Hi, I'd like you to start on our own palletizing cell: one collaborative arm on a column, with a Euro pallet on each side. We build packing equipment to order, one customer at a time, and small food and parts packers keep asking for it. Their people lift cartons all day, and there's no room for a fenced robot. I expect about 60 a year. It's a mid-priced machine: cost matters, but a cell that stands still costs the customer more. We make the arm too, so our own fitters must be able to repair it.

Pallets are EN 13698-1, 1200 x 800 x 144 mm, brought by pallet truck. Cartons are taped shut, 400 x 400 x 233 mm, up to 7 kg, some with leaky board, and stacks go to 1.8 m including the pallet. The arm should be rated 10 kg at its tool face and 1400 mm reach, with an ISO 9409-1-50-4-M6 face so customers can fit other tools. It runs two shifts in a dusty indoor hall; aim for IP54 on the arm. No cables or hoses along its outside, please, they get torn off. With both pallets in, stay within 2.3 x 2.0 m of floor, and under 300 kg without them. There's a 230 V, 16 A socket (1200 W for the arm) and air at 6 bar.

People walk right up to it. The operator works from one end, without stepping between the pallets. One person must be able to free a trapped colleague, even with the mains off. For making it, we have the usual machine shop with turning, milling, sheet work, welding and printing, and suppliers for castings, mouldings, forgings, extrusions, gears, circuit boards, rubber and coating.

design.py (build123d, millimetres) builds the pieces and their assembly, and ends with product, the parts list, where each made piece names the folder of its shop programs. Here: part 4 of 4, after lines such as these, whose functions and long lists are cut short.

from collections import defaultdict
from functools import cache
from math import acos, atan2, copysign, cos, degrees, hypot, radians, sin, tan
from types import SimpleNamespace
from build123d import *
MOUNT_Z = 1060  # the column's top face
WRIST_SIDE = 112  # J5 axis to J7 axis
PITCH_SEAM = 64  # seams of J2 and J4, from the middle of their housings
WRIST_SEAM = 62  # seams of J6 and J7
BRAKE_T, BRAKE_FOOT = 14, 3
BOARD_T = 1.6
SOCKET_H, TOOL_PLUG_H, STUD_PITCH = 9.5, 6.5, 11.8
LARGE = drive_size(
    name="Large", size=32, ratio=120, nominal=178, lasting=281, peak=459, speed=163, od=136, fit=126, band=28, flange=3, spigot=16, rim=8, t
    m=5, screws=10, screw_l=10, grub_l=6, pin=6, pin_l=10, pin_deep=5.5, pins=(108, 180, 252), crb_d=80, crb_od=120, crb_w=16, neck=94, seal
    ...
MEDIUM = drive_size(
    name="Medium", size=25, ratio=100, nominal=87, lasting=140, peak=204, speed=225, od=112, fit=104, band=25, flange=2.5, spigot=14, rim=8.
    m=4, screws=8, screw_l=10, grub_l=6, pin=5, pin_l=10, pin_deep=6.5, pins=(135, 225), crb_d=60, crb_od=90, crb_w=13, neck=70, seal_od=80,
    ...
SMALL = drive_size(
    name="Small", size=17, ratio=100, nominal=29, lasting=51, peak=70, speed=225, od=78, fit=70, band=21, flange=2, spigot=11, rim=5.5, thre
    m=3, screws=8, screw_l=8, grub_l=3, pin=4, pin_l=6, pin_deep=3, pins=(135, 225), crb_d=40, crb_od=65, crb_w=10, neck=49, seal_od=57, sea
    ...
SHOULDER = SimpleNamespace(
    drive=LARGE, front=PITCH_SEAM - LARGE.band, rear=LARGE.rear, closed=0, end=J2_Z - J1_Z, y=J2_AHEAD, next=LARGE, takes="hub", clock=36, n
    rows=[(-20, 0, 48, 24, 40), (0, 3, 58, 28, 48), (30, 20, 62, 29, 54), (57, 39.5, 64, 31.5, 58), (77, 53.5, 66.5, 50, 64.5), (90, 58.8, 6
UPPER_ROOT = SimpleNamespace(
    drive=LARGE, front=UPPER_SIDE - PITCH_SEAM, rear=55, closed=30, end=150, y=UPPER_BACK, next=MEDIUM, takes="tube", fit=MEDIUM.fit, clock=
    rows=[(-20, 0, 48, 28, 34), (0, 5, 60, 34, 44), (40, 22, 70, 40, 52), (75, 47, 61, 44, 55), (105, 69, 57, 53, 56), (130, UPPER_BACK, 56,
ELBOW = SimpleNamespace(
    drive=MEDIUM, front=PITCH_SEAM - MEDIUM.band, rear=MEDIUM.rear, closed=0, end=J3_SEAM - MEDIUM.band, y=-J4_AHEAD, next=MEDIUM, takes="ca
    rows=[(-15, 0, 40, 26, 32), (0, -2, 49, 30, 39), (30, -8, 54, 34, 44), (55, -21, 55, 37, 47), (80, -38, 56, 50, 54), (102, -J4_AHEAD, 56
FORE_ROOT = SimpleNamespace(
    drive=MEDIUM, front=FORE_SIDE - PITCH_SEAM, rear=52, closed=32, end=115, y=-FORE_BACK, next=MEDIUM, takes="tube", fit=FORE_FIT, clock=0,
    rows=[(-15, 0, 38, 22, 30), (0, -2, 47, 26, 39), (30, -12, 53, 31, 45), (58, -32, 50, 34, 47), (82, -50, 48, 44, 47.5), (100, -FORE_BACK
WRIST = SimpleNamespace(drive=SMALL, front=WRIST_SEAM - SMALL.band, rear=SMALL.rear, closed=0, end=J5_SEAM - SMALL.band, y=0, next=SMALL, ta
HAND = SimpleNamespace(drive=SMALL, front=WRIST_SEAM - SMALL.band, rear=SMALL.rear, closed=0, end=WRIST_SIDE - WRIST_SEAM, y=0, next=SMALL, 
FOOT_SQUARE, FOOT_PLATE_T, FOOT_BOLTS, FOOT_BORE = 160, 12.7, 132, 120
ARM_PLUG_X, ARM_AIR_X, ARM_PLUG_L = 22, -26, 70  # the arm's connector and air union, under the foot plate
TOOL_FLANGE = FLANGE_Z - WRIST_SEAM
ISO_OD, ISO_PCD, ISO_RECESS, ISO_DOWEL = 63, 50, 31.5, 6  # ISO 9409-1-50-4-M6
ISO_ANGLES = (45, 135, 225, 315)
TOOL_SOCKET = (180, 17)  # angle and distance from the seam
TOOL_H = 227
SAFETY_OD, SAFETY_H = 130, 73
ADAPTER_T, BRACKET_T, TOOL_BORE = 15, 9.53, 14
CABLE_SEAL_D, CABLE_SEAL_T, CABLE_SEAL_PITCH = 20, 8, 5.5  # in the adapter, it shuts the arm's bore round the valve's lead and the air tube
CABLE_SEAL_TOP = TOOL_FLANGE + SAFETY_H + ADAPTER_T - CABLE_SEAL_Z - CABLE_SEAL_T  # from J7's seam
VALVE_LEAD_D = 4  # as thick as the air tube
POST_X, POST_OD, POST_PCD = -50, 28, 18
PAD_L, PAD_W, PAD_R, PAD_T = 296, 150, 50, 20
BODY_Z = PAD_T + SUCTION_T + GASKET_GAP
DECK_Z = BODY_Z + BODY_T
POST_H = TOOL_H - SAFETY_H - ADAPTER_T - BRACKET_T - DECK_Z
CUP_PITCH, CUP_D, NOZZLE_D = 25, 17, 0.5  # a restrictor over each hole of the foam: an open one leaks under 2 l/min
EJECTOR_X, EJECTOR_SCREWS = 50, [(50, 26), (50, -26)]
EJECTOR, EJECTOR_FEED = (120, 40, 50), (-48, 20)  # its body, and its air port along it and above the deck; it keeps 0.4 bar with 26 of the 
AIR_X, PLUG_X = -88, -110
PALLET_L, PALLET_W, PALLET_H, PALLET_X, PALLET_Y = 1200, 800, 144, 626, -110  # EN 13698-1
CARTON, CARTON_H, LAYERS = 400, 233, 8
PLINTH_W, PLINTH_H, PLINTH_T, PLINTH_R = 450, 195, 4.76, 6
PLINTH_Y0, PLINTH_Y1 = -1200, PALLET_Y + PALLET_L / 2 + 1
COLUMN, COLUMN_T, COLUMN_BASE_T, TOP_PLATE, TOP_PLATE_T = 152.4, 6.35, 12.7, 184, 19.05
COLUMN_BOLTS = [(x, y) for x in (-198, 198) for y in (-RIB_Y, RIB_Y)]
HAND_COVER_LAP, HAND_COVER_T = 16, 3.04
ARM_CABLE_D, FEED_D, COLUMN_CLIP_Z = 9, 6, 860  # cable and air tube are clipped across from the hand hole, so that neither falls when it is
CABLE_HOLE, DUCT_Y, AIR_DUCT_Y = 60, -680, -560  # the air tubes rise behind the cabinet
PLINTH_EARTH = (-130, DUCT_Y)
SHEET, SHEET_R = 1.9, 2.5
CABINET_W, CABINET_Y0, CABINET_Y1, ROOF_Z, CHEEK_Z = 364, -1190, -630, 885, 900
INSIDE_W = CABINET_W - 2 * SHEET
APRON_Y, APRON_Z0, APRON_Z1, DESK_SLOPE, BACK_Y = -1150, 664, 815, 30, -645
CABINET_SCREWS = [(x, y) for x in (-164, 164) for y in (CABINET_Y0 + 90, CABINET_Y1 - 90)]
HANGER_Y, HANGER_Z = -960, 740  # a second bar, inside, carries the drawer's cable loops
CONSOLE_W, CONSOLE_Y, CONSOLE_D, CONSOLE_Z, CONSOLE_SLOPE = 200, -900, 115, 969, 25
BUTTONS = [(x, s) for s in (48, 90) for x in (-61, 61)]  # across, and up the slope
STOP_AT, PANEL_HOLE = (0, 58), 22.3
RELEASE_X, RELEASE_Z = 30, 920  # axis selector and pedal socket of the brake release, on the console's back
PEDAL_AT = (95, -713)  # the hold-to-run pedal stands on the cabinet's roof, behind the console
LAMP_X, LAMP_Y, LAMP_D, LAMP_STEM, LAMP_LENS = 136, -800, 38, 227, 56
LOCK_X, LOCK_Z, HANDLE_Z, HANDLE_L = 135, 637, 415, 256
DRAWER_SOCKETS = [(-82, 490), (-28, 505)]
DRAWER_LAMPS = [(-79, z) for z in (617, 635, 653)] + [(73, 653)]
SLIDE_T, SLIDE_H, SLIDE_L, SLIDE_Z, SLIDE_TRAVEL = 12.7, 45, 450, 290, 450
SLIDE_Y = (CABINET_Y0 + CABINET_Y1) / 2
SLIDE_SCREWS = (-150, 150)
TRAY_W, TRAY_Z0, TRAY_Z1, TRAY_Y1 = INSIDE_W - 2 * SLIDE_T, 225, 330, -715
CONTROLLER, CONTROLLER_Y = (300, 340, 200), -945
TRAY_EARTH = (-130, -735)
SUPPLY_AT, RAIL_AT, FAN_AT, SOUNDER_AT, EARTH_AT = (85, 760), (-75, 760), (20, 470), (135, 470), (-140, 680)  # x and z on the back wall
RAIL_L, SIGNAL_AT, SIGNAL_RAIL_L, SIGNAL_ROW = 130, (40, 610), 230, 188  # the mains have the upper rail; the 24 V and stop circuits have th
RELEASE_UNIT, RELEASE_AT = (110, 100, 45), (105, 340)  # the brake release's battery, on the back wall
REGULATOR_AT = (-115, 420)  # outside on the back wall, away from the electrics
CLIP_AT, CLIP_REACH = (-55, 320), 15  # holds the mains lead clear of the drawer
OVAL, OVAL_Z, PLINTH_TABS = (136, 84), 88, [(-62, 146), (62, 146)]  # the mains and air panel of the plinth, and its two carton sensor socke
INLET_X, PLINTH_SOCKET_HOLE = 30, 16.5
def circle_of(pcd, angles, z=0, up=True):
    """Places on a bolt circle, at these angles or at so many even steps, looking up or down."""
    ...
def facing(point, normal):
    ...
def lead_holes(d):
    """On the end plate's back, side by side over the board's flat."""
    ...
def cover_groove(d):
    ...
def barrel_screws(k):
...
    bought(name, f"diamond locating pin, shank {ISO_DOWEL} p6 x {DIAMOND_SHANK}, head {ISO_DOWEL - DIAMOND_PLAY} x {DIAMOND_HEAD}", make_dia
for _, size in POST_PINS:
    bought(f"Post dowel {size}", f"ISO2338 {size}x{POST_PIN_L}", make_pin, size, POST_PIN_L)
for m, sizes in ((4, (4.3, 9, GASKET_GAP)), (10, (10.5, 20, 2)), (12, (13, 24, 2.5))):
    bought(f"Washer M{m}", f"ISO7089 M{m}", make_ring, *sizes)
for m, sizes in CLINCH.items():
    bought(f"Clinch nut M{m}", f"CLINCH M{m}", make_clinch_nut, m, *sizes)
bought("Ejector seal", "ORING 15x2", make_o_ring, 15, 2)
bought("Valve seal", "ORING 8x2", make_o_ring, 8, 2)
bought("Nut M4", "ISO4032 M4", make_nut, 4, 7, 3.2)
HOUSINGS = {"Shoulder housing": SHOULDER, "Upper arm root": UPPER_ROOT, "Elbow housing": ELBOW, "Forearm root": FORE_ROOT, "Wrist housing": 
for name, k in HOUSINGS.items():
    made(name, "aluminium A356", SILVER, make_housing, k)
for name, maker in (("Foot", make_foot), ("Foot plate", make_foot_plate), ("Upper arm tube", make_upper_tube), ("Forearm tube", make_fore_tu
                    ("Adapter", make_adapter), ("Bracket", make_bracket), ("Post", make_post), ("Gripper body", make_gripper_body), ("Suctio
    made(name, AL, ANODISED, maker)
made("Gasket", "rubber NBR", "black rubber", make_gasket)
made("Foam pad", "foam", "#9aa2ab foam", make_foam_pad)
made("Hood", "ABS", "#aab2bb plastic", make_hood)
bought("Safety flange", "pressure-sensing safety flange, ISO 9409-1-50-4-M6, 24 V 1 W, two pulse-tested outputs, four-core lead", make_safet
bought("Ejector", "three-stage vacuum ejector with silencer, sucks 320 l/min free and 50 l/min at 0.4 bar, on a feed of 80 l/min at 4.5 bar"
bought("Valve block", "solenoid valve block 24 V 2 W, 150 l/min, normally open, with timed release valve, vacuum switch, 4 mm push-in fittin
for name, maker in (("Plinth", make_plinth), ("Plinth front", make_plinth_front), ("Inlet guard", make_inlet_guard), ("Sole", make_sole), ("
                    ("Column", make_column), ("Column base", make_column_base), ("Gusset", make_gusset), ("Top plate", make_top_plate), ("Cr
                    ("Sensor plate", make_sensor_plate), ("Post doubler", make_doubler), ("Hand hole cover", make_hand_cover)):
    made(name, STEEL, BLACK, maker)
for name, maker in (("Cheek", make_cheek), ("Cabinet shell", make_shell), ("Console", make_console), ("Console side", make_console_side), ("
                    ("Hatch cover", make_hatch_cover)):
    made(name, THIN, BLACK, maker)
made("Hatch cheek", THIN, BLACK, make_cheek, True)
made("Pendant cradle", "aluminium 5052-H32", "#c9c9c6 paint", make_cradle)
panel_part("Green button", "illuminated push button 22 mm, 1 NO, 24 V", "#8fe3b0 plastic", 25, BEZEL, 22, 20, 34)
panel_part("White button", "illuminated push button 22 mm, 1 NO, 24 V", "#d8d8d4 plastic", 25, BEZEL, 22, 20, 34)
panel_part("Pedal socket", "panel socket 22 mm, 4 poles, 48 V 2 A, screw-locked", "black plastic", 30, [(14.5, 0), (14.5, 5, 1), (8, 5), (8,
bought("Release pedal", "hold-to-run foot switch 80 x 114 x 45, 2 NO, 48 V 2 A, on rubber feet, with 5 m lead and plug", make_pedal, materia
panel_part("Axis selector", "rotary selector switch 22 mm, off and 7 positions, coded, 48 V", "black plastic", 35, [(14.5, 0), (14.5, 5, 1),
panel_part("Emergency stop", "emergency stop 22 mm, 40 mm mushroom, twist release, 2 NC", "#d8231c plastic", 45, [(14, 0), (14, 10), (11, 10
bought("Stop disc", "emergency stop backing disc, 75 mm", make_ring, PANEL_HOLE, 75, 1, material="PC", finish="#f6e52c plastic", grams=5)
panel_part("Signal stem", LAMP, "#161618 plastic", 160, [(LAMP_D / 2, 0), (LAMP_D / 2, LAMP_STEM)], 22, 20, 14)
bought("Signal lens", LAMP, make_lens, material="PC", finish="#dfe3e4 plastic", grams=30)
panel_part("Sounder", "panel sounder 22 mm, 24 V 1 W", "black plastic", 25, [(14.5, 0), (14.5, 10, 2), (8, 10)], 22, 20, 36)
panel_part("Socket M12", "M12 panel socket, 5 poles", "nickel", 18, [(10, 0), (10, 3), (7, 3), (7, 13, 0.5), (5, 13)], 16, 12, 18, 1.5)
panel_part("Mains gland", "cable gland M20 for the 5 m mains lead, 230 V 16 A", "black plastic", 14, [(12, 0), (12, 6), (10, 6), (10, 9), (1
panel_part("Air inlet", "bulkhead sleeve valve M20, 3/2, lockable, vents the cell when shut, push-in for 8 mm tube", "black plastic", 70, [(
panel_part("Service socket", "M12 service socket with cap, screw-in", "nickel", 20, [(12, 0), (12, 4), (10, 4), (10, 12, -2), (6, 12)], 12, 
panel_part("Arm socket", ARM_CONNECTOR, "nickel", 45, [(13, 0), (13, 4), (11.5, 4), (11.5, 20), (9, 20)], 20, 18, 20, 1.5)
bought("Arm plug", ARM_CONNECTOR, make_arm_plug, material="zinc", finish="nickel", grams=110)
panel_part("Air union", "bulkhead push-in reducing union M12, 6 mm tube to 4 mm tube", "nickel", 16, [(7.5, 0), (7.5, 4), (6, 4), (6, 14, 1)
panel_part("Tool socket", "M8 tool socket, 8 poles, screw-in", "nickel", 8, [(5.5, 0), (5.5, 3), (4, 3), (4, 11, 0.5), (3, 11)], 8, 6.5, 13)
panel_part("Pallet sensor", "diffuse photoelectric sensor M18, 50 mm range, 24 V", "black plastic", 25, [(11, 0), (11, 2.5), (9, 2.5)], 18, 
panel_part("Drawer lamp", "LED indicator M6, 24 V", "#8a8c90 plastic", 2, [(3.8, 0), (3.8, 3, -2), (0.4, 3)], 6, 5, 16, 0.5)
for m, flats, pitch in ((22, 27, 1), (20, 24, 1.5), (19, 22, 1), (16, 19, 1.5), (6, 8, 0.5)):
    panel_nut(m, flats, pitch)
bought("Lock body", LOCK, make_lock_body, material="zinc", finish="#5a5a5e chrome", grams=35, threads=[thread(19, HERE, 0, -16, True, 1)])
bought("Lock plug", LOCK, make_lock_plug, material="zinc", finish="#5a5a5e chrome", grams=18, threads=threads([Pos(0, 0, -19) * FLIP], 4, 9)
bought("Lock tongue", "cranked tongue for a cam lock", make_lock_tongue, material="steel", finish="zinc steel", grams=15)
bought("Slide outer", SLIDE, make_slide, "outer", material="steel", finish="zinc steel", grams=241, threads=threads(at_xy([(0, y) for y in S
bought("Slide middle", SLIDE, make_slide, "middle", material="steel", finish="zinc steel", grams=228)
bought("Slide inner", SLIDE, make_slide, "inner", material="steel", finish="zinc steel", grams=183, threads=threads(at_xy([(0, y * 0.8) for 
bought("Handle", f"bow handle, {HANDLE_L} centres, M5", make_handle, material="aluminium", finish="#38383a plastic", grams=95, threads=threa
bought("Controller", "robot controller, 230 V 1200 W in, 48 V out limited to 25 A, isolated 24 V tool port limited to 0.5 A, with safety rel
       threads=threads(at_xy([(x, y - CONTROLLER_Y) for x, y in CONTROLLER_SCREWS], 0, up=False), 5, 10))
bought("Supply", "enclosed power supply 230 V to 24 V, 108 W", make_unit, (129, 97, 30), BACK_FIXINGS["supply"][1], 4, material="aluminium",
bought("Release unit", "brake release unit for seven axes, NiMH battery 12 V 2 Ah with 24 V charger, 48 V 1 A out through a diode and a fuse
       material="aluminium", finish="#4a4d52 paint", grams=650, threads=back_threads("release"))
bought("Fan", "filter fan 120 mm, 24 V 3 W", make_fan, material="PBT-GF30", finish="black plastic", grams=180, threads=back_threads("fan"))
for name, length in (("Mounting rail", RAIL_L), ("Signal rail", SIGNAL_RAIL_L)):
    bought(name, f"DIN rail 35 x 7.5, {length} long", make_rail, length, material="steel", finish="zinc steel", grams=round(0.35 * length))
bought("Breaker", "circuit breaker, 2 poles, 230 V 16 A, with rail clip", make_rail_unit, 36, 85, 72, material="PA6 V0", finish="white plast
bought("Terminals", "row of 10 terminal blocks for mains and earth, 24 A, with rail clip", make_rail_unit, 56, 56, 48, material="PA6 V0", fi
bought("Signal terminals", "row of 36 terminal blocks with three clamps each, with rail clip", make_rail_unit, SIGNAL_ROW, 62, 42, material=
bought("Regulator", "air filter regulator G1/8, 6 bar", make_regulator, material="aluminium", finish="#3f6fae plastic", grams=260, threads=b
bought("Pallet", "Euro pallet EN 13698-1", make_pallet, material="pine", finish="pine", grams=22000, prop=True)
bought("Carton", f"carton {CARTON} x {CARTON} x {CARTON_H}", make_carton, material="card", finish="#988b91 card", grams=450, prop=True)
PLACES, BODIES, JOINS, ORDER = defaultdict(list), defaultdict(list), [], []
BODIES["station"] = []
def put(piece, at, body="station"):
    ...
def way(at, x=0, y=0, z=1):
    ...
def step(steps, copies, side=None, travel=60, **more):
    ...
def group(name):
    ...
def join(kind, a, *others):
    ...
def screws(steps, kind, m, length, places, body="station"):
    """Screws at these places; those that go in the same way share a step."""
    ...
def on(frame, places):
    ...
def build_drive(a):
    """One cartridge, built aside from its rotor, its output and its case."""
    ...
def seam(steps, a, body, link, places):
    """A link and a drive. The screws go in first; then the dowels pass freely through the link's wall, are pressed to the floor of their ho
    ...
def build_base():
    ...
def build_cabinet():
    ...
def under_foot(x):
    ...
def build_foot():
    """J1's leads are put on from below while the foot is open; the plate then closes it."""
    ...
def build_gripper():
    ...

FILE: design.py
def build_cell():
    """The station, then the arm from the foot outward, then the tool."""
    steps = ORDER
    step(steps, "@base")
    step(steps, "@column", UP, 20)
    step(steps, [put("Washer M12", at) for at in at_xy(COLUMN_BOLTS, PLINTH_H + COLUMN_BASE_T)], UP, 10)
    screws(steps, "ISO4017", 12, 35, at_xy(COLUMN_BOLTS, PLINTH_H + COLUMN_BASE_T + 2.5))
    step(steps, "@cabinet", UP, 20)
    screws(steps, "ISO7380", 6, 12, at_xy(CABINET_SCREWS, PLINTH_H + SHEET))
    step(steps, "@drawer", path=[[0, 0, -6.5], [0, -560, 0]])
    screws(steps, "ISO7380", 4, 6, [facing((side * CABINET_W / 2, SLIDE_Y + y, SLIDE_Z), (side, 0, 0)) for side in (-1, 1) for y in SLIDE_SCREWS])
    join("rests", step(steps, put("Release pedal", Pos(*PEDAL_AT, ROOF_Z)), UP, 60), "Cabinet shell-1")
    step(steps, "@foot", UP, 30)
    step(steps, [put("Washer M10", at) for at in at_xy(FOOT_BOLT_PLACES, MOUNT_Z + FOOT_PLATE_T)], UP, 10)
    screws(steps, "ISO4762", 10, 30, at_xy(FOOT_BOLT_PLACES, MOUNT_Z + FOOT_PLATE_T + 2))
    # Cable and air tube are clipped and plugged in through the hand hole, with the arm bolted down.
    clips = on(COLUMN_AT, column_clips())
    step(steps, [put(piece, at) for piece, at in zip(("Arm cable clip", "Air tube clip"), clips)], FAR, COLUMN)
    screws(steps, "ISO4762", 4, 8, [at * Pos(0, 0, 1.6) for at in clips])
    step(steps, put("Arm plug", under_foot(ARM_PLUG_X)), path=[[0, 0, -ARM_PLUG_L], [0, COLUMN, 0]])
    step(steps, put("Hand hole cover", COLUMN_AT * HAND_HOLE_AT), FAR, 20)
    screws(steps, "ISO7380", 5, 10, on(COLUMN_AT, hand_cover_screws(HAND_COVER_T)))

    def drive_in(a, housing):
        k = HOUSINGS[housing]
        step(steps, f"@{a.name} drive", way(a.case), 165)
        seam(steps, a, a.holder, housing + "-1", on(k.at, barrel_screws(k)))
        at = k.at * Pos(0, 0, -k.rear) * FLIP
        root, z0, z1 = cover_groove(a.drive)
        lid = group(a.name + " cover")
        step(lid, put(a.drive.name + " cover", at, a.holder))
        step(lid, put(a.drive.name + " cover seal", at * Pos(0, 0, (z0 + z1) / 2), a.holder), way(at, z=-1), 10)
        step(steps, f"@{a.name} cover", way(at), 45)
        screws(steps, "ISO10642", 3, 8, on(k.at, cover_screws(k)), a.holder)

    def over_hub(a, piece, at, places):
        copy = step(steps, put(piece, at, a.output), way(a.case), 30)
        seam(steps, a, a.output, copy, on(at, places))
        return copy

    j1, j2, j3, j4, j5, j6, j7 = AXES
    over_hub(j1, "Shoulder housing", SHOULDER.at, neck_screws(SHOULDER))
    drive_in(j2, "Shoulder housing")
    for pitch, roll, ahead, root, tube, at, ends, housing in (
            (j2, j3, j4, "Upper arm root", "Upper arm tube", UPPER_TUBE_AT, (upper_tube_screws()[:8], upper_tube_screws()[8:]), "Elbow housing"),
            (j4, j5, j6, "Forearm root", "Forearm tube", FORE_TUBE_AT, fore_tube_screws(), "Wrist housing")):
        k = HOUSINGS[root]
        join("glue", over_hub(pitch, root, k.at, barrel_screws(k)), step(steps, put(tube, at, pitch.output), way(at), 40))
        screws(steps, "ISO10642", MEDIUM.m, MEDIUM.screw_l, on(at, ends[0]), pitch.output)
        step(steps, f"@{roll.name} drive", way(at), 30)
        seam(steps, roll, roll.output, tube + "-1", on(at, ends[1]))
        k = HOUSINGS[housing]
        step(steps, put(housing, k.at, roll.holder), way(at), 140)
        seam(steps, roll, roll.holder, housing + "-1", on(k.at, neck_screws(k)))
        drive_in(ahead, housing)
    over_hub(j6, "Hand housing", HAND.at, neck_screws(HAND))
    drive_in(j7, "Hand housing")
    over_hub(j7, "Tool flange", LINK7, tool_flange_screws())
    at, out = LINK7 * tool_socket()[0], way(LINK7)
    step(steps, put("Tool socket", at, "tool"), way(at), 20)
    join("press", "Tool flange-1", step(steps, put("Tool dowel", LINK7 * Pos(ISO_PCD / 2, 0, TOOL_FLANGE), "tool"), out, 20))
    safety = GRIPPER * Pos(0, 0, TOOL_H - SAFETY_H)
    step(steps, put("Safety flange", safety, "tool"), out, 20)
    screws(steps, "ISO4762", 6, 20, on(safety, circle_of(ISO_PCD, ISO_ANGLES, SAFETY_H - 10, up=False)), "tool")
    bracket = safety * Pos(0, 0, -ADAPTER_T - BRACKET_T)
    pinned = group("adapter")
    adapter = step(pinned, put("Adapter", safety * Pos(0, 0, -ADAPTER_T), "tool"))
    for at in on(safety, lower_dowel() + lower_dowel(-ADAPTER_T, up=False)):
        join("press", adapter, step(pinned, put("Adapter dowel", at, "tool"), way(at), 10))
    join("press", adapter, step(pinned, put("Cable seal", j7.case * Pos(0, 0, CABLE_SEAL_TOP), "tool"), way(GRIPPER), 15))
    step(steps, "@adapter", out, 20)
    step(steps, "@post", out, 20)
    screws(steps, "ISO4762", 6, 35, on(bracket, lower_screws(up=False)), "tool")
    step(steps, "@gripper", out, 90)
    screws(steps, "ISO4762", 5, 20, on(GRIPPER * Pos(POST_X, 0, 0), circle_of(POST_PCD, ISO_ANGLES, BODY_Z, up=False)), "tool")

    step(steps, [put("Pallet", Pos(x, PALLET_Y, 0)) for x in (-PALLET_X, PALLET_X)], NEAR, 1300)
    spot = lambda i, j, layer: Pos(PALLET_X + (i - 0.5) * CARTON, PALLET_Y + (j - 1) * CARTON, PALLET_H + layer * CARTON_H)
    below = ["Pallet-2"] * 6
    for layer in range(LAYERS):
        cartons = step(steps, [put("Carton", spot(i, j, layer)) for j in range(3 if layer < LAYERS - 1 else 1) for i in (0, 1)], [1, 0, 0], 900)
        JOINS.extend([a, b, "rests"] for a, b in zip(cartons, below))
        below = cartons
    step(steps, put("Carton", spot(1, 1, LAYERS - 1), "tool"), [1, 0, 0], 450)
    join("rests", step(steps, put("Carton", Pos(-2 * PALLET_X, 0, 0) * spot(0, 2, 0)), UP, 50), "Pallet-1")


UP, DOWN, NEAR, FAR = [0, 0, 1], [0, 0, -1], [0, -1, 0], [0, 1, 0]
LOCKS, RAILS = ("left lock", "right lock"), ("left rail", "right rail")
BARRELS = {"J2": SHOULDER, "J4": ELBOW, "J6": WRIST, "J7": HAND}
for a in AXES:
    build_drive(a)
build_base()
build_cabinet()
build_foot()
build_gripper()
build_cell()


@cache
def shape(piece):
    maker, sizes = MAKERS[piece]
    return maker(*sizes)


def copies(piece):
    return [at * shape(piece) for at in PLACES[piece]]


# ================================================================ cables
# Rails. 230 V 16 A: mains gland > mains terminals > breaker > mains terminals > controller and supply. The lead's earth core ends on these terminals, which earth cabinet, drawer and plinth, each at a stud of its own.
#   48 V, limited to 25 A: controller > arm cable > connector under the foot > J1's board, and on through the guide tubes to J4, all in 2.5 mm2. The incoming and the outgoing
#   ring lug share one stud of each board (M4 for plus, M3 for minus, so they can't be crossed), and the bus crosses no board. Each board makes its own 5 V and 3.3 V.
#   48 V 6.3 A: the fused outlet of J4's board > J5 > J6 > J7, in 0.5 mm2 with two-pole keyed plugs.
#   Twelve signal cores go with both. A five-pole plug has the CAN bus, which ends on 120 ohms in the last plug at J7, the two RUN channels (48 V, 40 mA) and FREE (48 V, 6 mA).
#   A seven-pole plug has the tool's 24 V (0.5 A), the valve, the vacuum switch, and the safety flange's two channels, each beside nothing but a core of the tool's own 0 V.
#   At J7 it parts into two leads of four cores: 24 V, 0 V and both channels to the safety flange; 24 V, 0 V, valve and switch to the valve block, which blows off by itself when it shuts.
#   24 V 4.5 A: supply > signal terminals > signal posts, sounder, fan, buttons, pallet sensors, carton sensor sockets and the release unit's charger.
#   48 V 1 A from a battery: release unit > signal terminals > the controller's safety cable > the arm's bus, and by the release pedal to FREE.
#   Air, 6 bar, 80 l/min: inlet with shut-off > regulator > 6 mm tube > union under the foot > 4 x 0.65 tube beside the harness, which leaves 4.5 bar > valve block > ejector.
# Each motor: its joint's board, three half bridges, by the motor leads. A thermistor at the bridge cuts the current back from 100 C.
# Each brake: that board's three switches in series, by the brake lead. The first two need RUN_A and RUN_B, or are bridged by FREE; the third is the board's own.
# Each joint's two pole rings: read by the sensors on both faces of its board. The boards count whole turns and store them when the mains go, with the brakes closed.
# Emergency stop and safety flange: two channels each to the controller's safety relays. The motors slow the arm for 0.3 s at most, and the relays open RUN_A and RUN_B.
#   Either one alone takes the supply from every gate driver and the current from every brake, without software. The 48 V stays on the brake shunt, and encoders and vacuum stay on.
# Freeing a person, with or without mains, after any stop: the selector wakes the release unit, which feeds the boards and names one axis on the CAN bus. While the release pedal is held,
#   that axis's brake is open, and the axis is moved by hand. The gate drivers stay dead, and the board drops the brake above 10 degrees a second, so that the arm can't fall.
# Buttons, pallet sensors, sockets, posts and sounder: by their own leads to the signal terminals, then by the signal cable to the controller.
# Each harness is made and tested with its lugs and plugs on; the largest is 9 mm across corners, and they pass a guide tube one behind the other, before the air tube.
# It is loose PTFE cores in a braided sleeve, tied to a standoff at each end. It is drawn as one cable, without plugs and ties, and the mains lead ends at its gland
CABLES = []

HARNESS_LANE, AIR_LANE, AIR_D = 2.3, -2.45, 4  # side by side in the guide tubes
BEND = 3.05  # diameters


def cable(d, finish, corners):
    """A cable through (body, point) corners, each rounded."""
    points = [Vector(p) for _, p in corners]
    ways = [(q - p).normalized() for p, q in zip(points, points[1:])]
    backs = [0] + [max(d, BEND * d * tan(radians(u.get_angle(v)) / 2)) for u, v in zip(ways, ways[1:])] + [0]
    through = []
    for k, u in enumerate(ways):
        ends = [(corners[k][0], points[k] + u * backs[k]), (corners[k + 1][0], points[k + 1] - u * backs[k + 1])]
        for body, p in ends[:1 + ((ends[1][1] - ends[0][1]).dot(u) > 1)]:
            through.append([body, [round(v, 2) for v in p], [round(v, 4) for v in u]])
    CABLES.append({"d": d, "finish": finish, "through": through})


def via(body, at, *points):
    return [(body, (at * Pos(p)).position) for p in points]


def behind(a, *spots):
    """Corners behind a drive's board: x, y and the height over its top."""
    return via(a.holder, a.case, *[(x, y, a.drive.z_board - BOARD_T - h) for x, y, h in spots])


def on_board(a, name, r, h):
    """The corner at that radius and height, in the direction of a socket."""
    angle = radians(a.drive.board.plugs[name])
    return behind(a, (r * cos(angle), r * sin(angle), h))


def plug(a, name, apex):
    """Down to a socket or terminal from the height apex."""
    b = a.drive.board
    r, h = (b.motor_r, SOCKET_H) if name == "motor" else (b.tool_r, TOOL_PLUG_H) if name == "tool" else (b.plug_r, b.plug_h)
    return on_board(a, name, r - 3.5, apex) + on_board(a, name, r, h)


def headroom(a):
    """The height over a board at which the harness turns. J5's board lies close under J6's case."""
    return 15.2 if a.name == "J5" else 30 if a.drive is SMALL else 22


def from_tube(a, lane=HARNESS_LANE):
    """Out of the back of a guide tube, and over to the board's socket."""
    return behind(a, (0, lane, headroom(a))) + plug(a, "tube", max(headroom(a), 22))


def gap_radius(d):
    return d.motor / 2 + 6.1


def past_case(a, lane, apex):
    """Along the outside of a case to the room behind its board."""
    r = gap_radius(a.drive)
    if a.drive is LARGE:  # inward, clear of the cover's spigot
        return via(a.holder, a.case, (r, -lane, a.drive.z_end - 1)) + behind(a, (r - 5, -lane, -6), (r - 5, -lane, apex))
    return behind(a, (r, -lane, apex))


def through_link(i, lane):
    """From the front of one drive's guide tube, or the back of a roll drive's, to where the next drive takes the cable over."""
    a, b, link = AXES[i], AXES[i + 1], LINKS[i + 1]
    beside = via(link, b.case, (gap_radius(b.drive), -lane, -PITCH_SEAM - 6))
    if a.name in ("J2", "J4"):
        k = UPPER_ROOT if a.name == "J2" else FORE_ROOT
        return via(link, a.case, (0, lane, k.front + lane)) + via(link, k.at, (k.rows[-1][0], k.y, lane)) + via(link, b.case, (0, lane, 80))
    return {"J1": via(link, a.case, (0, lane, 28)) + beside, "J3": beside, "J5": [], "J6": via(link, a.case, (0, lane, WRIST_SIDE - WRIST_SEAM - gap_radius(SMALL)))}[a.name]


def up_column(x, d, z0, z1):
    """Up through the plinth's grommet, along the near wall to the clip, and in a slack bend to the foot."""
    y = COLUMN_T - COLUMN / 2 + clip_rise(d)
    return via("station", HERE, (x / 2, 0, z0), (x / 2, 0, 260), (x, y, 500), (x, y, COLUMN_CLIP_Z + 35), (x, 0, COLUMN_CLIP_Z + 75), (x, 0, z1))


def motor_leads(a):
    """From the winding through the end plate and the brake's notch, over the board's flat to its socket, or each to its own stud."""
    d, b = a.drive, a.drive.board
    for k, hole in enumerate(lead_holes(d)):
        x, y, _ = hole.position
        edge = max(b.flat + d.lead_d / 2 + 0.2, x)
        if d.leads > 1:
            stud = (Rot(0, 0, b.plugs["motor"]) * Pos(b.motor_r, (1 - k) * STUD_PITCH, 0)).position
            end = behind(a, (edge, y, 14.5), (stud.X + 14, stud.Y - 6, 14.5), (stud.X, stud.Y, SOCKET_H))
        else:
            over = [(edge, 8, 11), (6, 18, 11)] if a.name == "J5" else [(edge, 8, 16)]  # J5's lead stays low, under J6's case
            end = behind(a, *over) + plug(a, "motor", b.motor_h + 5)
        cable(d.lead_d, "black rubber", via(a.holder, a.case, (x, y, d.z_plate + 1), (x, y, d.z_end - 2), (edge, y, d.z_end - BRAKE_T - 2)) + end)


def wire_arm():
    j1, j5, j7 = AXES[0], AXES[4], AXES[-1]
    x, z = REGULATOR_AT
    cable(ARM_CABLE_D, "black rubber", loop(-30) + via("station", HERE, (-30, -720, HANGER_Z), (-30, -720, 330), (0, DUCT_Y, 260), (0, DUCT_Y, 130)) + up_column(ARM_PLUG_X, ARM_CABLE_D, 130, MOUNT_Z - ARM_PLUG_L))
    cable(5.5, "grey plastic", via("station", HERE, (ARM_PLUG_X, 0, MOUNT_Z + 20), (ARM_PLUG_X, 0, MOUNT_Z + 40)) + plug(j1, "gap", 32))
    cable(FEED_D, "#3f6fae plastic", via("station", HERE, (x - 22, BACK_Y + 22, z), (x - 45, BACK_Y + 22, z), (x - 45, AIR_DUCT_Y, 260), (ARM_AIR_X / 2, AIR_DUCT_Y, 240), (ARM_AIR_X / 2, AIR_DUCT_Y, 100))
          + up_column(ARM_AIR_X, FEED_D, 100, MOUNT_Z - 10))
    air = via("station", HERE, (ARM_AIR_X, 0, MOUNT_Z + 20), (ARM_AIR_X, 0, MOUNT_Z + 40)) + behind(j1, (0, AIR_LANE, 30))
    for i, (a, b) in enumerate(zip(AXES, AXES[1:])):
        if a.holder == LINKS[i]:  # out by its own guide tube
            start = from_tube(a)[::-1]
        elif a is j5:  # a roll drive's board lies in the next link already
            start = plug(a, "gap", 21)[::-1]
            air += behind(a, (0, AIR_LANE, 17.3))
        else:
            start = plug(a, "gap", 26)[::-1]
            air += behind(a, (0, AIR_LANE, 26))
        air += through_link(i, AIR_LANE)
        if b.output == LINKS[i + 1]:  # in by the roll drive's guide tube
            end = from_tube(b)
        else:
            end = past_case(b, HARNESS_LANE, headroom(b) - 3) + plug(b, "gap", headroom(b) - 3)
            air += past_case(b, AIR_LANE, 19) + behind(b, (0, AIR_LANE, 19))
        cable(4 if b.drive is SMALL else 5.5, "grey plastic", start + through_link(i, HARNESS_LANE) + end)
    under = DECK_Z + POST_H - 13.5  # between bracket and hood
    down = lambda lane: via("tool", j7.case, *[(0, copysign(CABLE_SEAL_PITCH / 2, lane), z) for z in (CABLE_SEAL_TOP - VALVE_LEAD_D, TOOL_FLANGE + TOOL_H - under)])  # through the cable seal
    cable(AIR_D, "#3f6fae plastic", air + down(AIR_LANE) + via("tool", GRIPPER, (-50, 36, under), (AIR_X, 30, under + 8), (AIR_X, 0, under + 8), (AIR_X, 0, DECK_Z + 64)))
    cable(VALVE_LEAD_D, "grey plastic", plug(j7, "tool", 24)[::-1] + behind(j7, (0, HARNESS_LANE, 24)) + down(HARNESS_LANE)
          + via("tool", GRIPPER, (-50, -36, under), (PLUG_X, -30, under), (PLUG_X, 0, under), (PLUG_X, 0, DECK_Z + 54)))
    x, z = EJECTOR_X + EJECTOR_FEED[0], DECK_Z + EJECTOR_FEED[1]
    cable(AIR_D, "#3f6fae plastic", via("tool", GRIPPER, (AIR_X, 9, DECK_Z + 16), (AIR_X, 42, DECK_Z + 16), (x, 42, z), (x, EJECTOR[1] / 2 - 2, z)))
    socket = LINK7 * tool_socket()[0]
    cable(2.2, "grey plastic", plug(j7, "tool", 19)[::-1] + behind(j7, (-3.3, 0, 19)) + via("tool", j7.case, (-3.3, 0, TOOL_SOCKET[1])) + via("tool", socket, (0, 0, -13)))  # to the safety flange
    cable(3, "black rubber", via("tool", socket, (0, 0, 11), (0, 0, 20.5), (TOOL_SOCKET[1] - TOOL_FLANGE - 3, 0, 20.5)))
    cable(3, "grey plastic", via("station", FOOT_AT * foot_socket()[0], (0, 0, -16), (0, 0, -40)) + via("station", HERE, (ARM_PLUG_X, -6, MOUNT_Z + 32), (ARM_PLUG_X, -5, MOUNT_Z + 20)))  # the CAN pair, from the arm's socket
    for a in AXES:
        d, b = a.drive, a.drive.board
        motor_leads(a)
        x, y = (d.brake / 2 * f(radians(20)) for f in (cos, sin))
        edge = max(b.flat + 3.5, x + 2)
        cable(1.5, "red plastic", via(a.holder, a.case, (x, y, d.z_end - 8), (edge, y + 1, d.z_end - 13)) + behind(a, (edge, y + 1, 10)) + on_board(a, "brake", b.brake_r, 10) + on_board(a, "brake", b.brake_r, 4.5))


def loop(x):
    """From a socket of the controller up over the hanger, which stands at the middle of the drawer's travel."""
    y, z = CONTROLLER_Y + CONTROLLER[1] / 2 + 12, TRAY_Z0 + SHEET + CONTROLLER[2] - 40
    return via("drawer", HERE, (x, y, z), (x, y + 30, z), (x, y + 30, z + 80)) + via("station", HERE, (x, HANGER_Y - 30, HANGER_Z - 60), (x, HANGER_Y - 30, HANGER_Z + 20), (x, -790, HANGER_Z + 20))


def wire_station():
    fixed = lambda *points: via("station", HERE, *points)
    wall, (x0, z0), (x1, z1) = BACK_Y - SHEET, RAIL_AT, SIGNAL_AT
    top = lambda x, y=-14: fixed((x0 + 20 + x, wall + y, z0 + 70), (x0 + 20 + x, wall + y, z0 + 28))  # into the mains terminals from above
    bottom = lambda x, y=-14: fixed((x0 + 20 + x, wall + y, z0 - 70), (x0 + 20 + x, wall + y, z0 - 28))
    signal = lambda x, side: fixed((x1 + x, wall - 70, z1 + 75 * side), (x1 + x, wall - 20, z1 + 65 * side), (x1 + x, wall - 20, z1 + 31 * side))  # into the signal terminals, from above or below
    duct = lambda x, y: fixed((x, DUCT_Y + y, 100), (x, DUCT_Y + y, 300))
    lead = lambda corners, d=3: cable(d, "grey plastic", corners)
    cable(8, "black rubber", fixed((-INLET_X, PLINTH_Y0 - 22, OVAL_Z), (-INLET_X, PLINTH_Y0 + 100, OVAL_Z)) + fixed((-16, DUCT_Y - 12, 100), (-16, DUCT_Y - 12, 215))
          + fixed(*[(CLIP_AT[0] + CLIP_REACH, wall - clip_rise(8), CLIP_AT[1] + z) for z in (-30, 30)], (-88, -700, 480), (x0 + 20, -700, z0 - 110)) + bottom(0, -30))
    cable(8, "#3f6fae plastic", fixed((INLET_X, PLINTH_Y0 + 20, OVAL_Z), (INLET_X, PLINTH_Y0 + 100, OVAL_Z), (INLET_X, DUCT_Y, 60), (15, AIR_DUCT_Y, 60), (15, AIR_DUCT_Y, REGULATOR_AT[1]),
                                      (-50, BACK_Y + 22, REGULATOR_AT[1]), (REGULATOR_AT[0] + 22, BACK_Y + 22, REGULATOR_AT[1])))
    lead(fixed((x0 - 30, wall - 30, z0 - 42.5), (x0 - 30, wall - 30, z0 - 70)) + bottom(-12, -30), 5)  # live and neutral to the breaker
    lead(fixed((x0 - 36, wall - 24, z0 + 42.5), (x0 - 36, wall - 24, z0 + 70)) + top(-12, -24), 5)  # from the breaker
    lead(fixed((SUPPLY_AT[0] - 40, wall - 14, SUPPLY_AT[1] + 48.5), (SUPPLY_AT[0] - 40, wall - 14, z0 + 70)) + top(22), 5)  # mains to the supply
    lead(fixed((SUPPLY_AT[0] + 44, wall - 16, SUPPLY_AT[1] - 48.5), (SUPPLY_AT[0] + 44, wall - 16, z1 + 31)), 4)  # 24 V from it
    cable(3, "#9bbf30 plastic", fixed((EARTH_AT[0] + 15, wall - 2.5, EARTH_AT[1]), (x0 - 25, wall - 2.5, EARTH_AT[1])) + bottom(-24, -10))
    x, y, z = *PLINTH_EARTH, PLINTH_H + 2.5
    cable(3, "#9bbf30 plastic", fixed((x + 15, y, z), (x + 36, y, z), (x + 36, y, 620)) + bottom(-19, -18))
    x, y, z = *TRAY_EARTH, TRAY_Z0 + SHEET + 2.5
    cable(3, "#9bbf30 plastic", via("drawer", HERE, (x + 15, y, z), (x + 32, y, z), (x + 14, y, z + 100)) + loop(x + 14)[2:] + fixed((x0 - 4, -730, z0 + 70)) + top(-24, -30))
    cable(7, "black rubber", loop(-90) + fixed((x0 + 25, -730, z0 + 70)) + top(5, -30))  # the controller's mains
    for x, to in ((30, -10), (90, 50)):  # its safety and signal cables
        cable(7, "black rubber", loop(x) + signal(to, 1))
    for k, p in enumerate([STOP_AT] + BUTTONS):
        end = -41 if p == STOP_AT else -34
        lead(via("station", PANEL, (*p, end), (*p, end - 8)) + fixed((p[0], CONSOLE_Y + 66 + 4 * k, ROOF_Z - 30), (x1 - 25 + 12 * k, -760, z0 + 40)) + signal((-25, 4, 15, 26, 37)[k], 1))
    for at, to in zip(release_places(), (-55, -40)):
        lead(via("station", at, (0, 0, -34), (0, 0, -56)) + fixed((at.position.X, CONSOLE_Y + 59, ROOF_Z - 45), (x1 + to, -775, z0 + 25)) + signal(to, 1), 4)
    y = PEDAL_AT[1] + 35
    cable(5, "black rubber", fixed((RELEASE_X, CONSOLE_Y + CONSOLE_D + 14, RELEASE_Z), (RELEASE_X, y, RELEASE_Z), (PEDAL_AT[0] - 40, y, RELEASE_Z)))  # the pedal's lead, without the coil that lies beside it
    x, z = RELEASE_AT[0] - 5, RELEASE_AT[1] + RELEASE_UNIT[1] / 2
    lead(fixed((x, wall - 20, z), (x, wall - 20, z1 - 31)), 6)  # the release unit
    for k, x in enumerate((-LAMP_X, LAMP_X)):
        lead(fixed((x, LAMP_Y, ROOF_Z - 14), (x, LAMP_Y, ROOF_Z - 40), (x1 + 62 + 14 * k, -770, z0 + 40)) + signal(62 + 14 * k, 1))
    lead(fixed((SOUNDER_AT[0], BACK_Y - 36, SOUNDER_AT[1]), (SOUNDER_AT[0], BACK_Y - 70, SOUNDER_AT[1])) + signal(84, -1))
    lead(fixed((FAN_AT[0] + 35, wall - 14, FAN_AT[1] + 60), (FAN_AT[0] + 35, wall - 14, z1 - 31)))
    for k, (at, length) in enumerate([(at, 40) for at in sensor_places()] + [(at, 18) for at in plinth_sockets()]):
        x, y = 12 + 4 * (k % 3), -6 + 8 * (k // 3)
        lead(via("station", at, (0, 0, -length), (0, 0, -length - 50)) + duct(x, y) + fixed((x1 - 58 + 10 * k, -700, 400)) + signal(-58 + 10 * k, -1))
    for k, (p, length) in enumerate([(p, 18) for p in DRAWER_SOCKETS] + [(p, 16) for p in DRAWER_LAMPS]):  # all on the drawer
        for side, d in ((0, 4),) if p in DRAWER_SOCKETS else ((-1, 1.5), (1, 1.5)):
            x, y = p[0] + 4 * k + side, CONTROLLER_Y - 100
            lead(via("drawer", on_front(*p), (side, 0, -length), (side, 0, -length - 25)) + via("drawer", HERE, (x, y, 470), (x, y, TRAY_Z0 + SHEET + CONTROLLER[2])), d)


wire_arm()
wire_station()

MOVES = [((5.8, 2.1, -1.9, -7, -2.7, 5.8, 1.2), 0.6), ((57.9, -1.1, -8.9, -6.7, 1.2, 4.6, 52.4), 0.9), ((124.5, 4.7, -34, -10.7, -0.1, -0.7, 137.4), 0.9), ((192, 9.1, -76.5, 31.1, 11.6, -52.9, 247.4), 1.1),
         ((235, 31.6, -84.5, 43, 15.5, -87.5, 357.4), 0.9), ((257.9, 61, -84.5, 29.5, 15.5, -103.5, 447.8), 0.9), ((257.7, 81.7, -84.5, 10.9, 15.5, -105.6, 447.6), 1)]
SHOW = [{"move": {a.name: angle for a, angle in zip(AXES, angles)}, "seconds": seconds} for angles, seconds in MOVES]  # faster than a carton is carried


if __name__ == "__main__":
    assembly = Compound(children=[
        *copies("Plinth"),  # Plinth
        *copies("Large case"),  # Large case
        *copies("Large screw ring"),  # Large screw ring
        *copies("Large hub"),  # Large hub
        *copies("Large carrier"),  # Large carrier
        *copies("Large end plate"),  # Large end plate
        *copies("Large rotor shaft"),  # Large rotor shaft
        *copies("Large guide tube"),  # Large guide tube
        *copies("Large cover"),  # Large cover
        *copies("Large circular spline"),  # Large circular spline
        *copies("Large flexspline"),  # Large flexspline
        *copies("Large wave generator"),  # Large wave generator
        *copies("Large roller outer ring"),  # Large roller outer ring
        *copies("Large roller inner ring"),  # Large roller inner ring
        *copies("Large ball outer ring"),  # Large ball outer ring
        *copies("Large ball inner ring"),  # Large ball inner ring
        *copies("Large wave spring"),  # Large wave spring
        *copies("Large stator"),  # Large stator
        *copies("Large rotor"),  # Large rotor
        *copies("Large brake body"),  # Large brake body
        *copies("Large brake disc"),  # Large brake disc
        *copies("Large motor pole ring"),  # Large motor pole ring
        *copies("Large output pole ring"),  # Large output pole ring
        *copies("Large output seal"),  # Large output seal
        *copies("Large shaft seal"),  # Large shaft seal
        *copies("Large cover seal"),  # Large cover seal
        *copies("Medium case"),  # Medium case
        *copies("Medium screw ring"),  # Medium screw ring
        *copies("Medium hub"),  # Medium hub
        *copies("Medium carrier"),  # Medium carrier
        *copies("Medium end plate"),  # Medium end plate
        *copies("Medium rotor shaft"),  # Medium rotor shaft
        *copies("Medium guide tube"),  # Medium guide tube
        *copies("Medium cover"),  # Medium cover
        *copies("Medium circular spline"),  # Medium circular spline
        *copies("Medium flexspline"),  # Medium flexspline
        *copies("Medium wave generator"),  # Medium wave generator
        *copies("Medium roller outer ring"),  # Medium roller outer ring
        *copies("Medium roller inner ring"),  # Medium roller inner ring
        *copies("Medium ball outer ring"),  # Medium ball outer ring
        *copies("Medium ball inner ring"),  # Medium ball inner ring
        *copies("Medium wave spring"),  # Medium wave spring
        *copies("Medium stator"),  # Medium stator
        *copies("Medium rotor"),  # Medium rotor
        *copies("Medium brake body"),  # Medium brake body
        *copies("Medium brake disc"),  # Medium brake disc
        *copies("Medium motor pole ring"),  # Medium motor pole ring
        *copies("Medium output pole ring"),  # Medium output pole ring
        *copies("Medium output seal"),  # Medium output seal
        *copies("Medium shaft seal"),  # Medium shaft seal
        *copies("Medium cover seal"),  # Medium cover seal
        *copies("Small case"),  # Small case
        *copies("Small screw ring"),  # Small screw ring
        *copies("Small hub"),  # Small hub
        *copies("Small carrier"),  # Small carrier
        *copies("Small end plate"),  # Small end plate
        *copies("Small rotor shaft"),  # Small rotor shaft
        *copies("Small guide tube"),  # Small guide tube
        *copies("Small cover"),  # Small cover
        *copies("Small circular spline"),  # Small circular spline
        *copies("Small flexspline"),  # Small flexspline
        *copies("Small wave generator"),  # Small wave generator
        *copies("Small roller outer ring"),  # Small roller outer ring
        *copies("Small roller inner ring"),  # Small roller inner ring
        *copies("Small ball outer ring"),  # Small ball outer ring
        *copies("Small ball inner ring"),  # Small ball inner ring
        *copies("Small wave spring"),  # Small wave spring
        *copies("Small stator"),  # Small stator
        *copies("Small rotor"),  # Small rotor
        *copies("Small brake body"),  # Small brake body
        *copies("Small brake disc"),  # Small brake disc
        *copies("Small motor pole ring"),  # Small motor pole ring
        *copies("Small output pole ring"),  # Small output pole ring
        *copies("Small output seal"),  # Small output seal
        *copies("Small shaft seal"),  # Small shaft seal
        *copies("Small cover seal"),  # Small cover seal
        *copies("Large board"),  # Large board
        *copies("Small board"),  # Small board
        *copies("Standoff"),  # Standoff
        *copies("Lead bush"),  # Lead bush
        *copies("Grommet"),  # Grommet
        *copies("Hole plug"),  # Hole plug
        *copies("Cable clip"),  # Cable clip
        *copies("Earth stud"),  # Earth stud
        *copies("Earth lock washer"),  # Earth lock washer
        *copies("Earth lug"),  # Earth lug
        *copies("Dowel"),  # Dowel
        *copies("Tool dowel"),  # Tool dowel
        *copies("Washer M4"),  # Washer M4
        *copies("Washer M10"),  # Washer M10
        *copies("Washer M12"),  # Washer M12
        *copies("Clinch nut M4"),  # Clinch nut M4
        *copies("Clinch nut M6"),  # Clinch nut M6
        *copies("Ejector seal"),  # Ejector seal
        *copies("Nut M4"),  # Nut M4
        *copies("Shoulder housing"),  # Shoulder housing
        *copies("Upper arm root"),  # Upper arm root
        *copies("Elbow housing"),  # Elbow housing
        *copies("Forearm root"),  # Forearm root
        *copies("Wrist housing"),  # Wrist housing
        *copies("Hand housing"),  # Hand housing
        *copies("Foot"),  # Foot
        *copies("Foot plate"),  # Foot plate
        *copies("Upper arm tube"),  # Upper arm tube
        *copies("Forearm tube"),  # Forearm tube
        *copies("Tool flange"),  # Tool flange
        *copies("Adapter"),  # Adapter
        *copies("Bracket"),  # Bracket
        *copies("Post"),  # Post
        *copies("Gripper body"),  # Gripper body
        *copies("Suction plate"),  # Suction plate
        *copies("Gasket"),  # Gasket
        *copies("Foam pad"),  # Foam pad
        *copies("Hood"),  # Hood
        *copies("Safety flange"),  # Safety flange
        *copies("Ejector"),  # Ejector
        *copies("Valve block"),  # Valve block
        *copies("Plinth front"),  # Plinth front
        *copies("Inlet guard"),  # Inlet guard
        *copies("Sole"),  # Sole
        *copies("Rib"),  # Rib
        *copies("Cross beam"),  # Cross beam
        *copies("Beam end"),  # Beam end
        *copies("Column"),  # Column
        *copies("Column base"),  # Column base
        *copies("Gusset"),  # Gusset
        *copies("Top plate"),  # Top plate
        *copies("Cross bar"),  # Cross bar
        *copies("Sensor plate"),  # Sensor plate
        *copies("Post doubler"),  # Post doubler
        *copies("Cheek"),  # Cheek
        *copies("Cabinet shell"),  # Cabinet shell
        *copies("Console"),  # Console
        *copies("Console side"),  # Console side
        *copies("Drawer front"),  # Drawer front
        *copies("Drawer tray"),  # Drawer tray
        *copies("Hatch cover"),  # Hatch cover
        *copies("Hatch cheek"),  # Hatch cheek
        *copies("Pendant cradle"),  # Pendant cradle
        *copies("Green button"),  # Green button
        *copies("White button"),  # White button
        *copies("Emergency stop"),  # Emergency stop
        *copies("Stop disc"),  # Stop disc
        *copies("Signal stem"),  # Signal stem
        *copies("Signal lens"),  # Signal lens
        *copies("Sounder"),  # Sounder
        *copies("Socket M12"),  # Socket M12
        *copies("Mains gland"),  # Mains gland
        *copies("Air inlet"),  # Air inlet
        *copies("Service socket"),  # Service socket
        *copies("Tool socket"),  # Tool socket
        *copies("Pallet sensor"),  # Pallet sensor
        *copies("Drawer lamp"),  # Drawer lamp
        *copies("Panel nut M22"),  # Panel nut M22
        *copies("Panel nut M20"),  # Panel nut M20
        *copies("Panel nut M19"),  # Panel nut M19
        *copies("Panel nut M16"),  # Panel nut M16
        *copies("Panel nut M6"),  # Panel nut M6
        *copies("Lock body"),  # Lock body
        *copies("Lock plug"),  # Lock plug
        *copies("Lock tongue"),  # Lock tongue
        *copies("Slide outer"),  # Slide outer
        *copies("Slide inner"),  # Slide inner
        *copies("Handle"),  # Handle
        *copies("Controller"),  # Controller
        *copies("Supply"),  # Supply
        *copies("Fan"),  # Fan
        *copies("Mounting rail"),  # Mounting rail
        *copies("Breaker"),  # Breaker
        *copies("Terminals"),  # Terminals
        *copies("Regulator"),  # Regulator
        *copies("Pallet"),  # Pallet
        *copies("Carton"),  # Carton
        *copies("Large tube bush"),  # Large tube bush
        *copies("Large ring hub"),  # Large ring hub
        *copies("Large dowel"),  # Large dowel
        *copies("Medium tube bush"),  # Medium tube bush
        *copies("Medium ring hub"),  # Medium ring hub
        *copies("Medium dowel"),  # Medium dowel
        *copies("Small tube bush"),  # Small tube bush
        *copies("Small ring hub"),  # Small ring hub
        *copies("Small dowel"),  # Small dowel
        *copies("Adapter dowel"),  # Adapter dowel
        *copies("Cable seal"),  # Cable seal
        *copies("Post dowel 4"),  # Post dowel 4
        *copies("Post dowel 3"),  # Post dowel 3
        *copies("Valve seal"),  # Valve seal
        *copies("Arm socket"),  # Arm socket
        *copies("Arm plug"),  # Arm plug
        *copies("Air union"),  # Air union
        *copies("Slide middle"),  # Slide middle
        *copies("Signal rail"),  # Signal rail
        *copies("Signal terminals"),  # Signal terminals
        *copies("Large shim"),  # Large shim
        *copies("Medium shim"),  # Medium shim
        *copies("Small shim"),  # Small shim
        *copies("Large heat sink"),  # Large heat sink
        *copies("Medium heat sink"),  # Medium heat sink
        *copies("Inner gap pad"),  # Inner gap pad
        *copies("Outer gap pad"),  # Outer gap pad
        *copies("Release unit"),  # Release unit
        *copies("Pedal socket"),  # Pedal socket
        *copies("Release pedal"),  # Release pedal
        *copies("Axis selector"),  # Axis selector
        *copies("Hand hole cover"),  # Hand hole cover
        *copies("Arm cable clip"),  # Arm cable clip
        *copies("Air tube clip"),  # Air tube clip
        *copies("Cap screw M4x8"),  # Cap screw M4x8
        *copies("Cap screw M6x16"),  # Cap screw M6x16
        *copies("Cap screw M5x22"),  # Cap screw M5x22
        *copies("Cap screw M8x16"),  # Cap screw M8x16
        *copies("Sunk screw M3x8"),  # Sunk screw M3x8
        *copies("Cap screw M3x6"),  # Cap screw M3x6
        *copies("Set screw M2x4"),  # Set screw M2x4
        *copies("Set screw M5x6"),  # Set screw M5x6
        *copies("Cap screw M5x12"),  # Cap screw M5x12
        *copies("Cap screw M4x16"),  # Cap screw M4x16
        *copies("Cap screw M6x12"),  # Cap screw M6x12
        *copies("Set screw M4x6"),  # Set screw M4x6
        *copies("Cap screw M3x20"),  # Cap screw M3x20
        *copies("Cap screw M3x12"),  # Cap screw M3x12
        *copies("Cap screw M4x10"),  # Cap screw M4x10
        *copies("Set screw M3x3"),  # Set screw M3x3
        *copies("Button screw M4x10"),  # Button screw M4x10
        *copies("Button screw M4x8"),  # Button screw M4x8
        *copies("Button screw M4x12"),  # Button screw M4x12
        *copies("Button screw M5x10"),  # Button screw M5x10
        *copies("Sunk screw M6x20"),  # Sunk screw M6x20
        *copies("Sunk screw M4x12"),  # Sunk screw M4x12
        *copies("Cap screw M4x14"),  # Cap screw M4x14
        *copies("Cap screw M5x20"),  # Cap screw M5x20
        *copies("Bolt M12x35"),  # Bolt M12x35
        *copies("Button screw M6x12"),  # Button screw M6x12
        *copies("Button screw M4x6"),  # Button screw M4x6
        *copies("Cap screw M10x30"),  # Cap screw M10x30
        *copies("Sunk screw M5x10"),  # Sunk screw M5x10
        *copies("Sunk screw M4x10"),  # Sunk screw M4x10
        *copies("Cap screw M6x20"),  # Cap screw M6x20
        *copies("Cap screw M6x35"),  # Cap screw M6x35
    ])

    product = {
        "name": "Two-pallet cobot palletizing cell",
        "yearly": 60,
        "pieces": PIECES,
        "bodies": dict(BODIES),
        "joins": JOINS,

        "joints": [
            *[{"name": a.name, "type": "hinge", "on": LINKS[i], "moves": LINKS[i + 1], "at": list(a.case.position), "axis": way(a.case, z=a.way), "range": [round(end - ANGLES[i], 1) for end in a.limits]} for i, a in enumerate(AXES)],
            *[{"name": a.rotor, "type": "hinge", "on": a.holder, "moves": a.rotor, "at": list(a.case.position), "axis": way(a.case, z=a.way)} for a in AXES],
            *[{"name": lock, "type": "hinge", "on": "drawer", "moves": lock, "at": [x, APRON_Y, LOCK_Z], "axis": [0, -copysign(1, x), 0], "range": [0, 90], "holds_by": [f"Lock body-{k}", f"Lock plug-{k}"]}
              for k, x, lock in zip((1, 2), (-LOCK_X, LOCK_X), LOCKS)],
            # The drawer comes out by half on the middle rails, and by the other half on the inner ones.
            *[{"name": name, "type": "slide", "on": base, "moves": name, "at": [side * INSIDE_W / 2, SLIDE_Y, SLIDE_Z], "axis": NEAR, "range": [0, SLIDE_TRAVEL / 2],
               "after": {lock: 90 for lock in LOCKS} | {rail: SLIDE_TRAVEL / 2 for rail in RAILS[:k]}}
              for k, (name, base, side) in enumerate(((RAILS[0], "station", -1), (RAILS[1], "station", 1), ("drawer", RAILS[0], 0)))],
        ],
        "stops": [{"joint": "drawer", "at": end, "between": ["Slide inner-1", "Slide middle-1"]} for end in (0, SLIDE_TRAVEL / 2)]
        + [{"joint": rail, "at": end, "between": [f"Slide middle-{k}", f"Slide outer-{k}"]} for k, rail in enumerate(RAILS, 1) for end in (0, SLIDE_TRAVEL / 2)],
        # The flexspline is held and the circular spline is the output, so the rotor turns one more than the gear's ratio.
        "couples": [{"follows": a.rotor, "drive": a.name, "ratio": (a.drive.ratio + 1) * (1 if a.holder == LINKS[i] else -1), "between": [a.wave, a.spline if a.holder == LINKS[i] else a.flex], "unit": True} for i, a in enumerate(AXES)],
        # "rated" is the torque for all day, the lesser of the motor's and the gear's. The boards give 36, 22 and 8 A for the peak.
        "drives": [{"joint": a.name, "by": [a.stator, a.magnets], "rated": a.drive.rated, "peak": a.drive.peak, "speed": a.drive.speed, "brake": True} for a in AXES],
        "tools": [{"on": "Foam pad-1", "at": list(GRIPPER.position), "payload_kg": 7}],  # the arm's 10 kg less safety flange and gripper
        "cables": CABLES,
        "order": ORDER,
        "show": SHOW,
        # The flow is the gripper's vacuum, 0.6 bar under the room's pressure
        "spec": {"grams": 228000, "volts": 230, "watts": 1200, "mates": [["Tool flange-1", f"PCD {ISO_PCD}"]],
                 "flows": [{"of": "air", "bar": 0.6, "bore": NOZZLE_D, "in": list((GRIPPER * Pos(0, 0, PAD_T - 2)).position), "out": list((GRIPPER * Pos(EJECTOR_X, 0, DECK_Z + 10)).position)}]},
    }
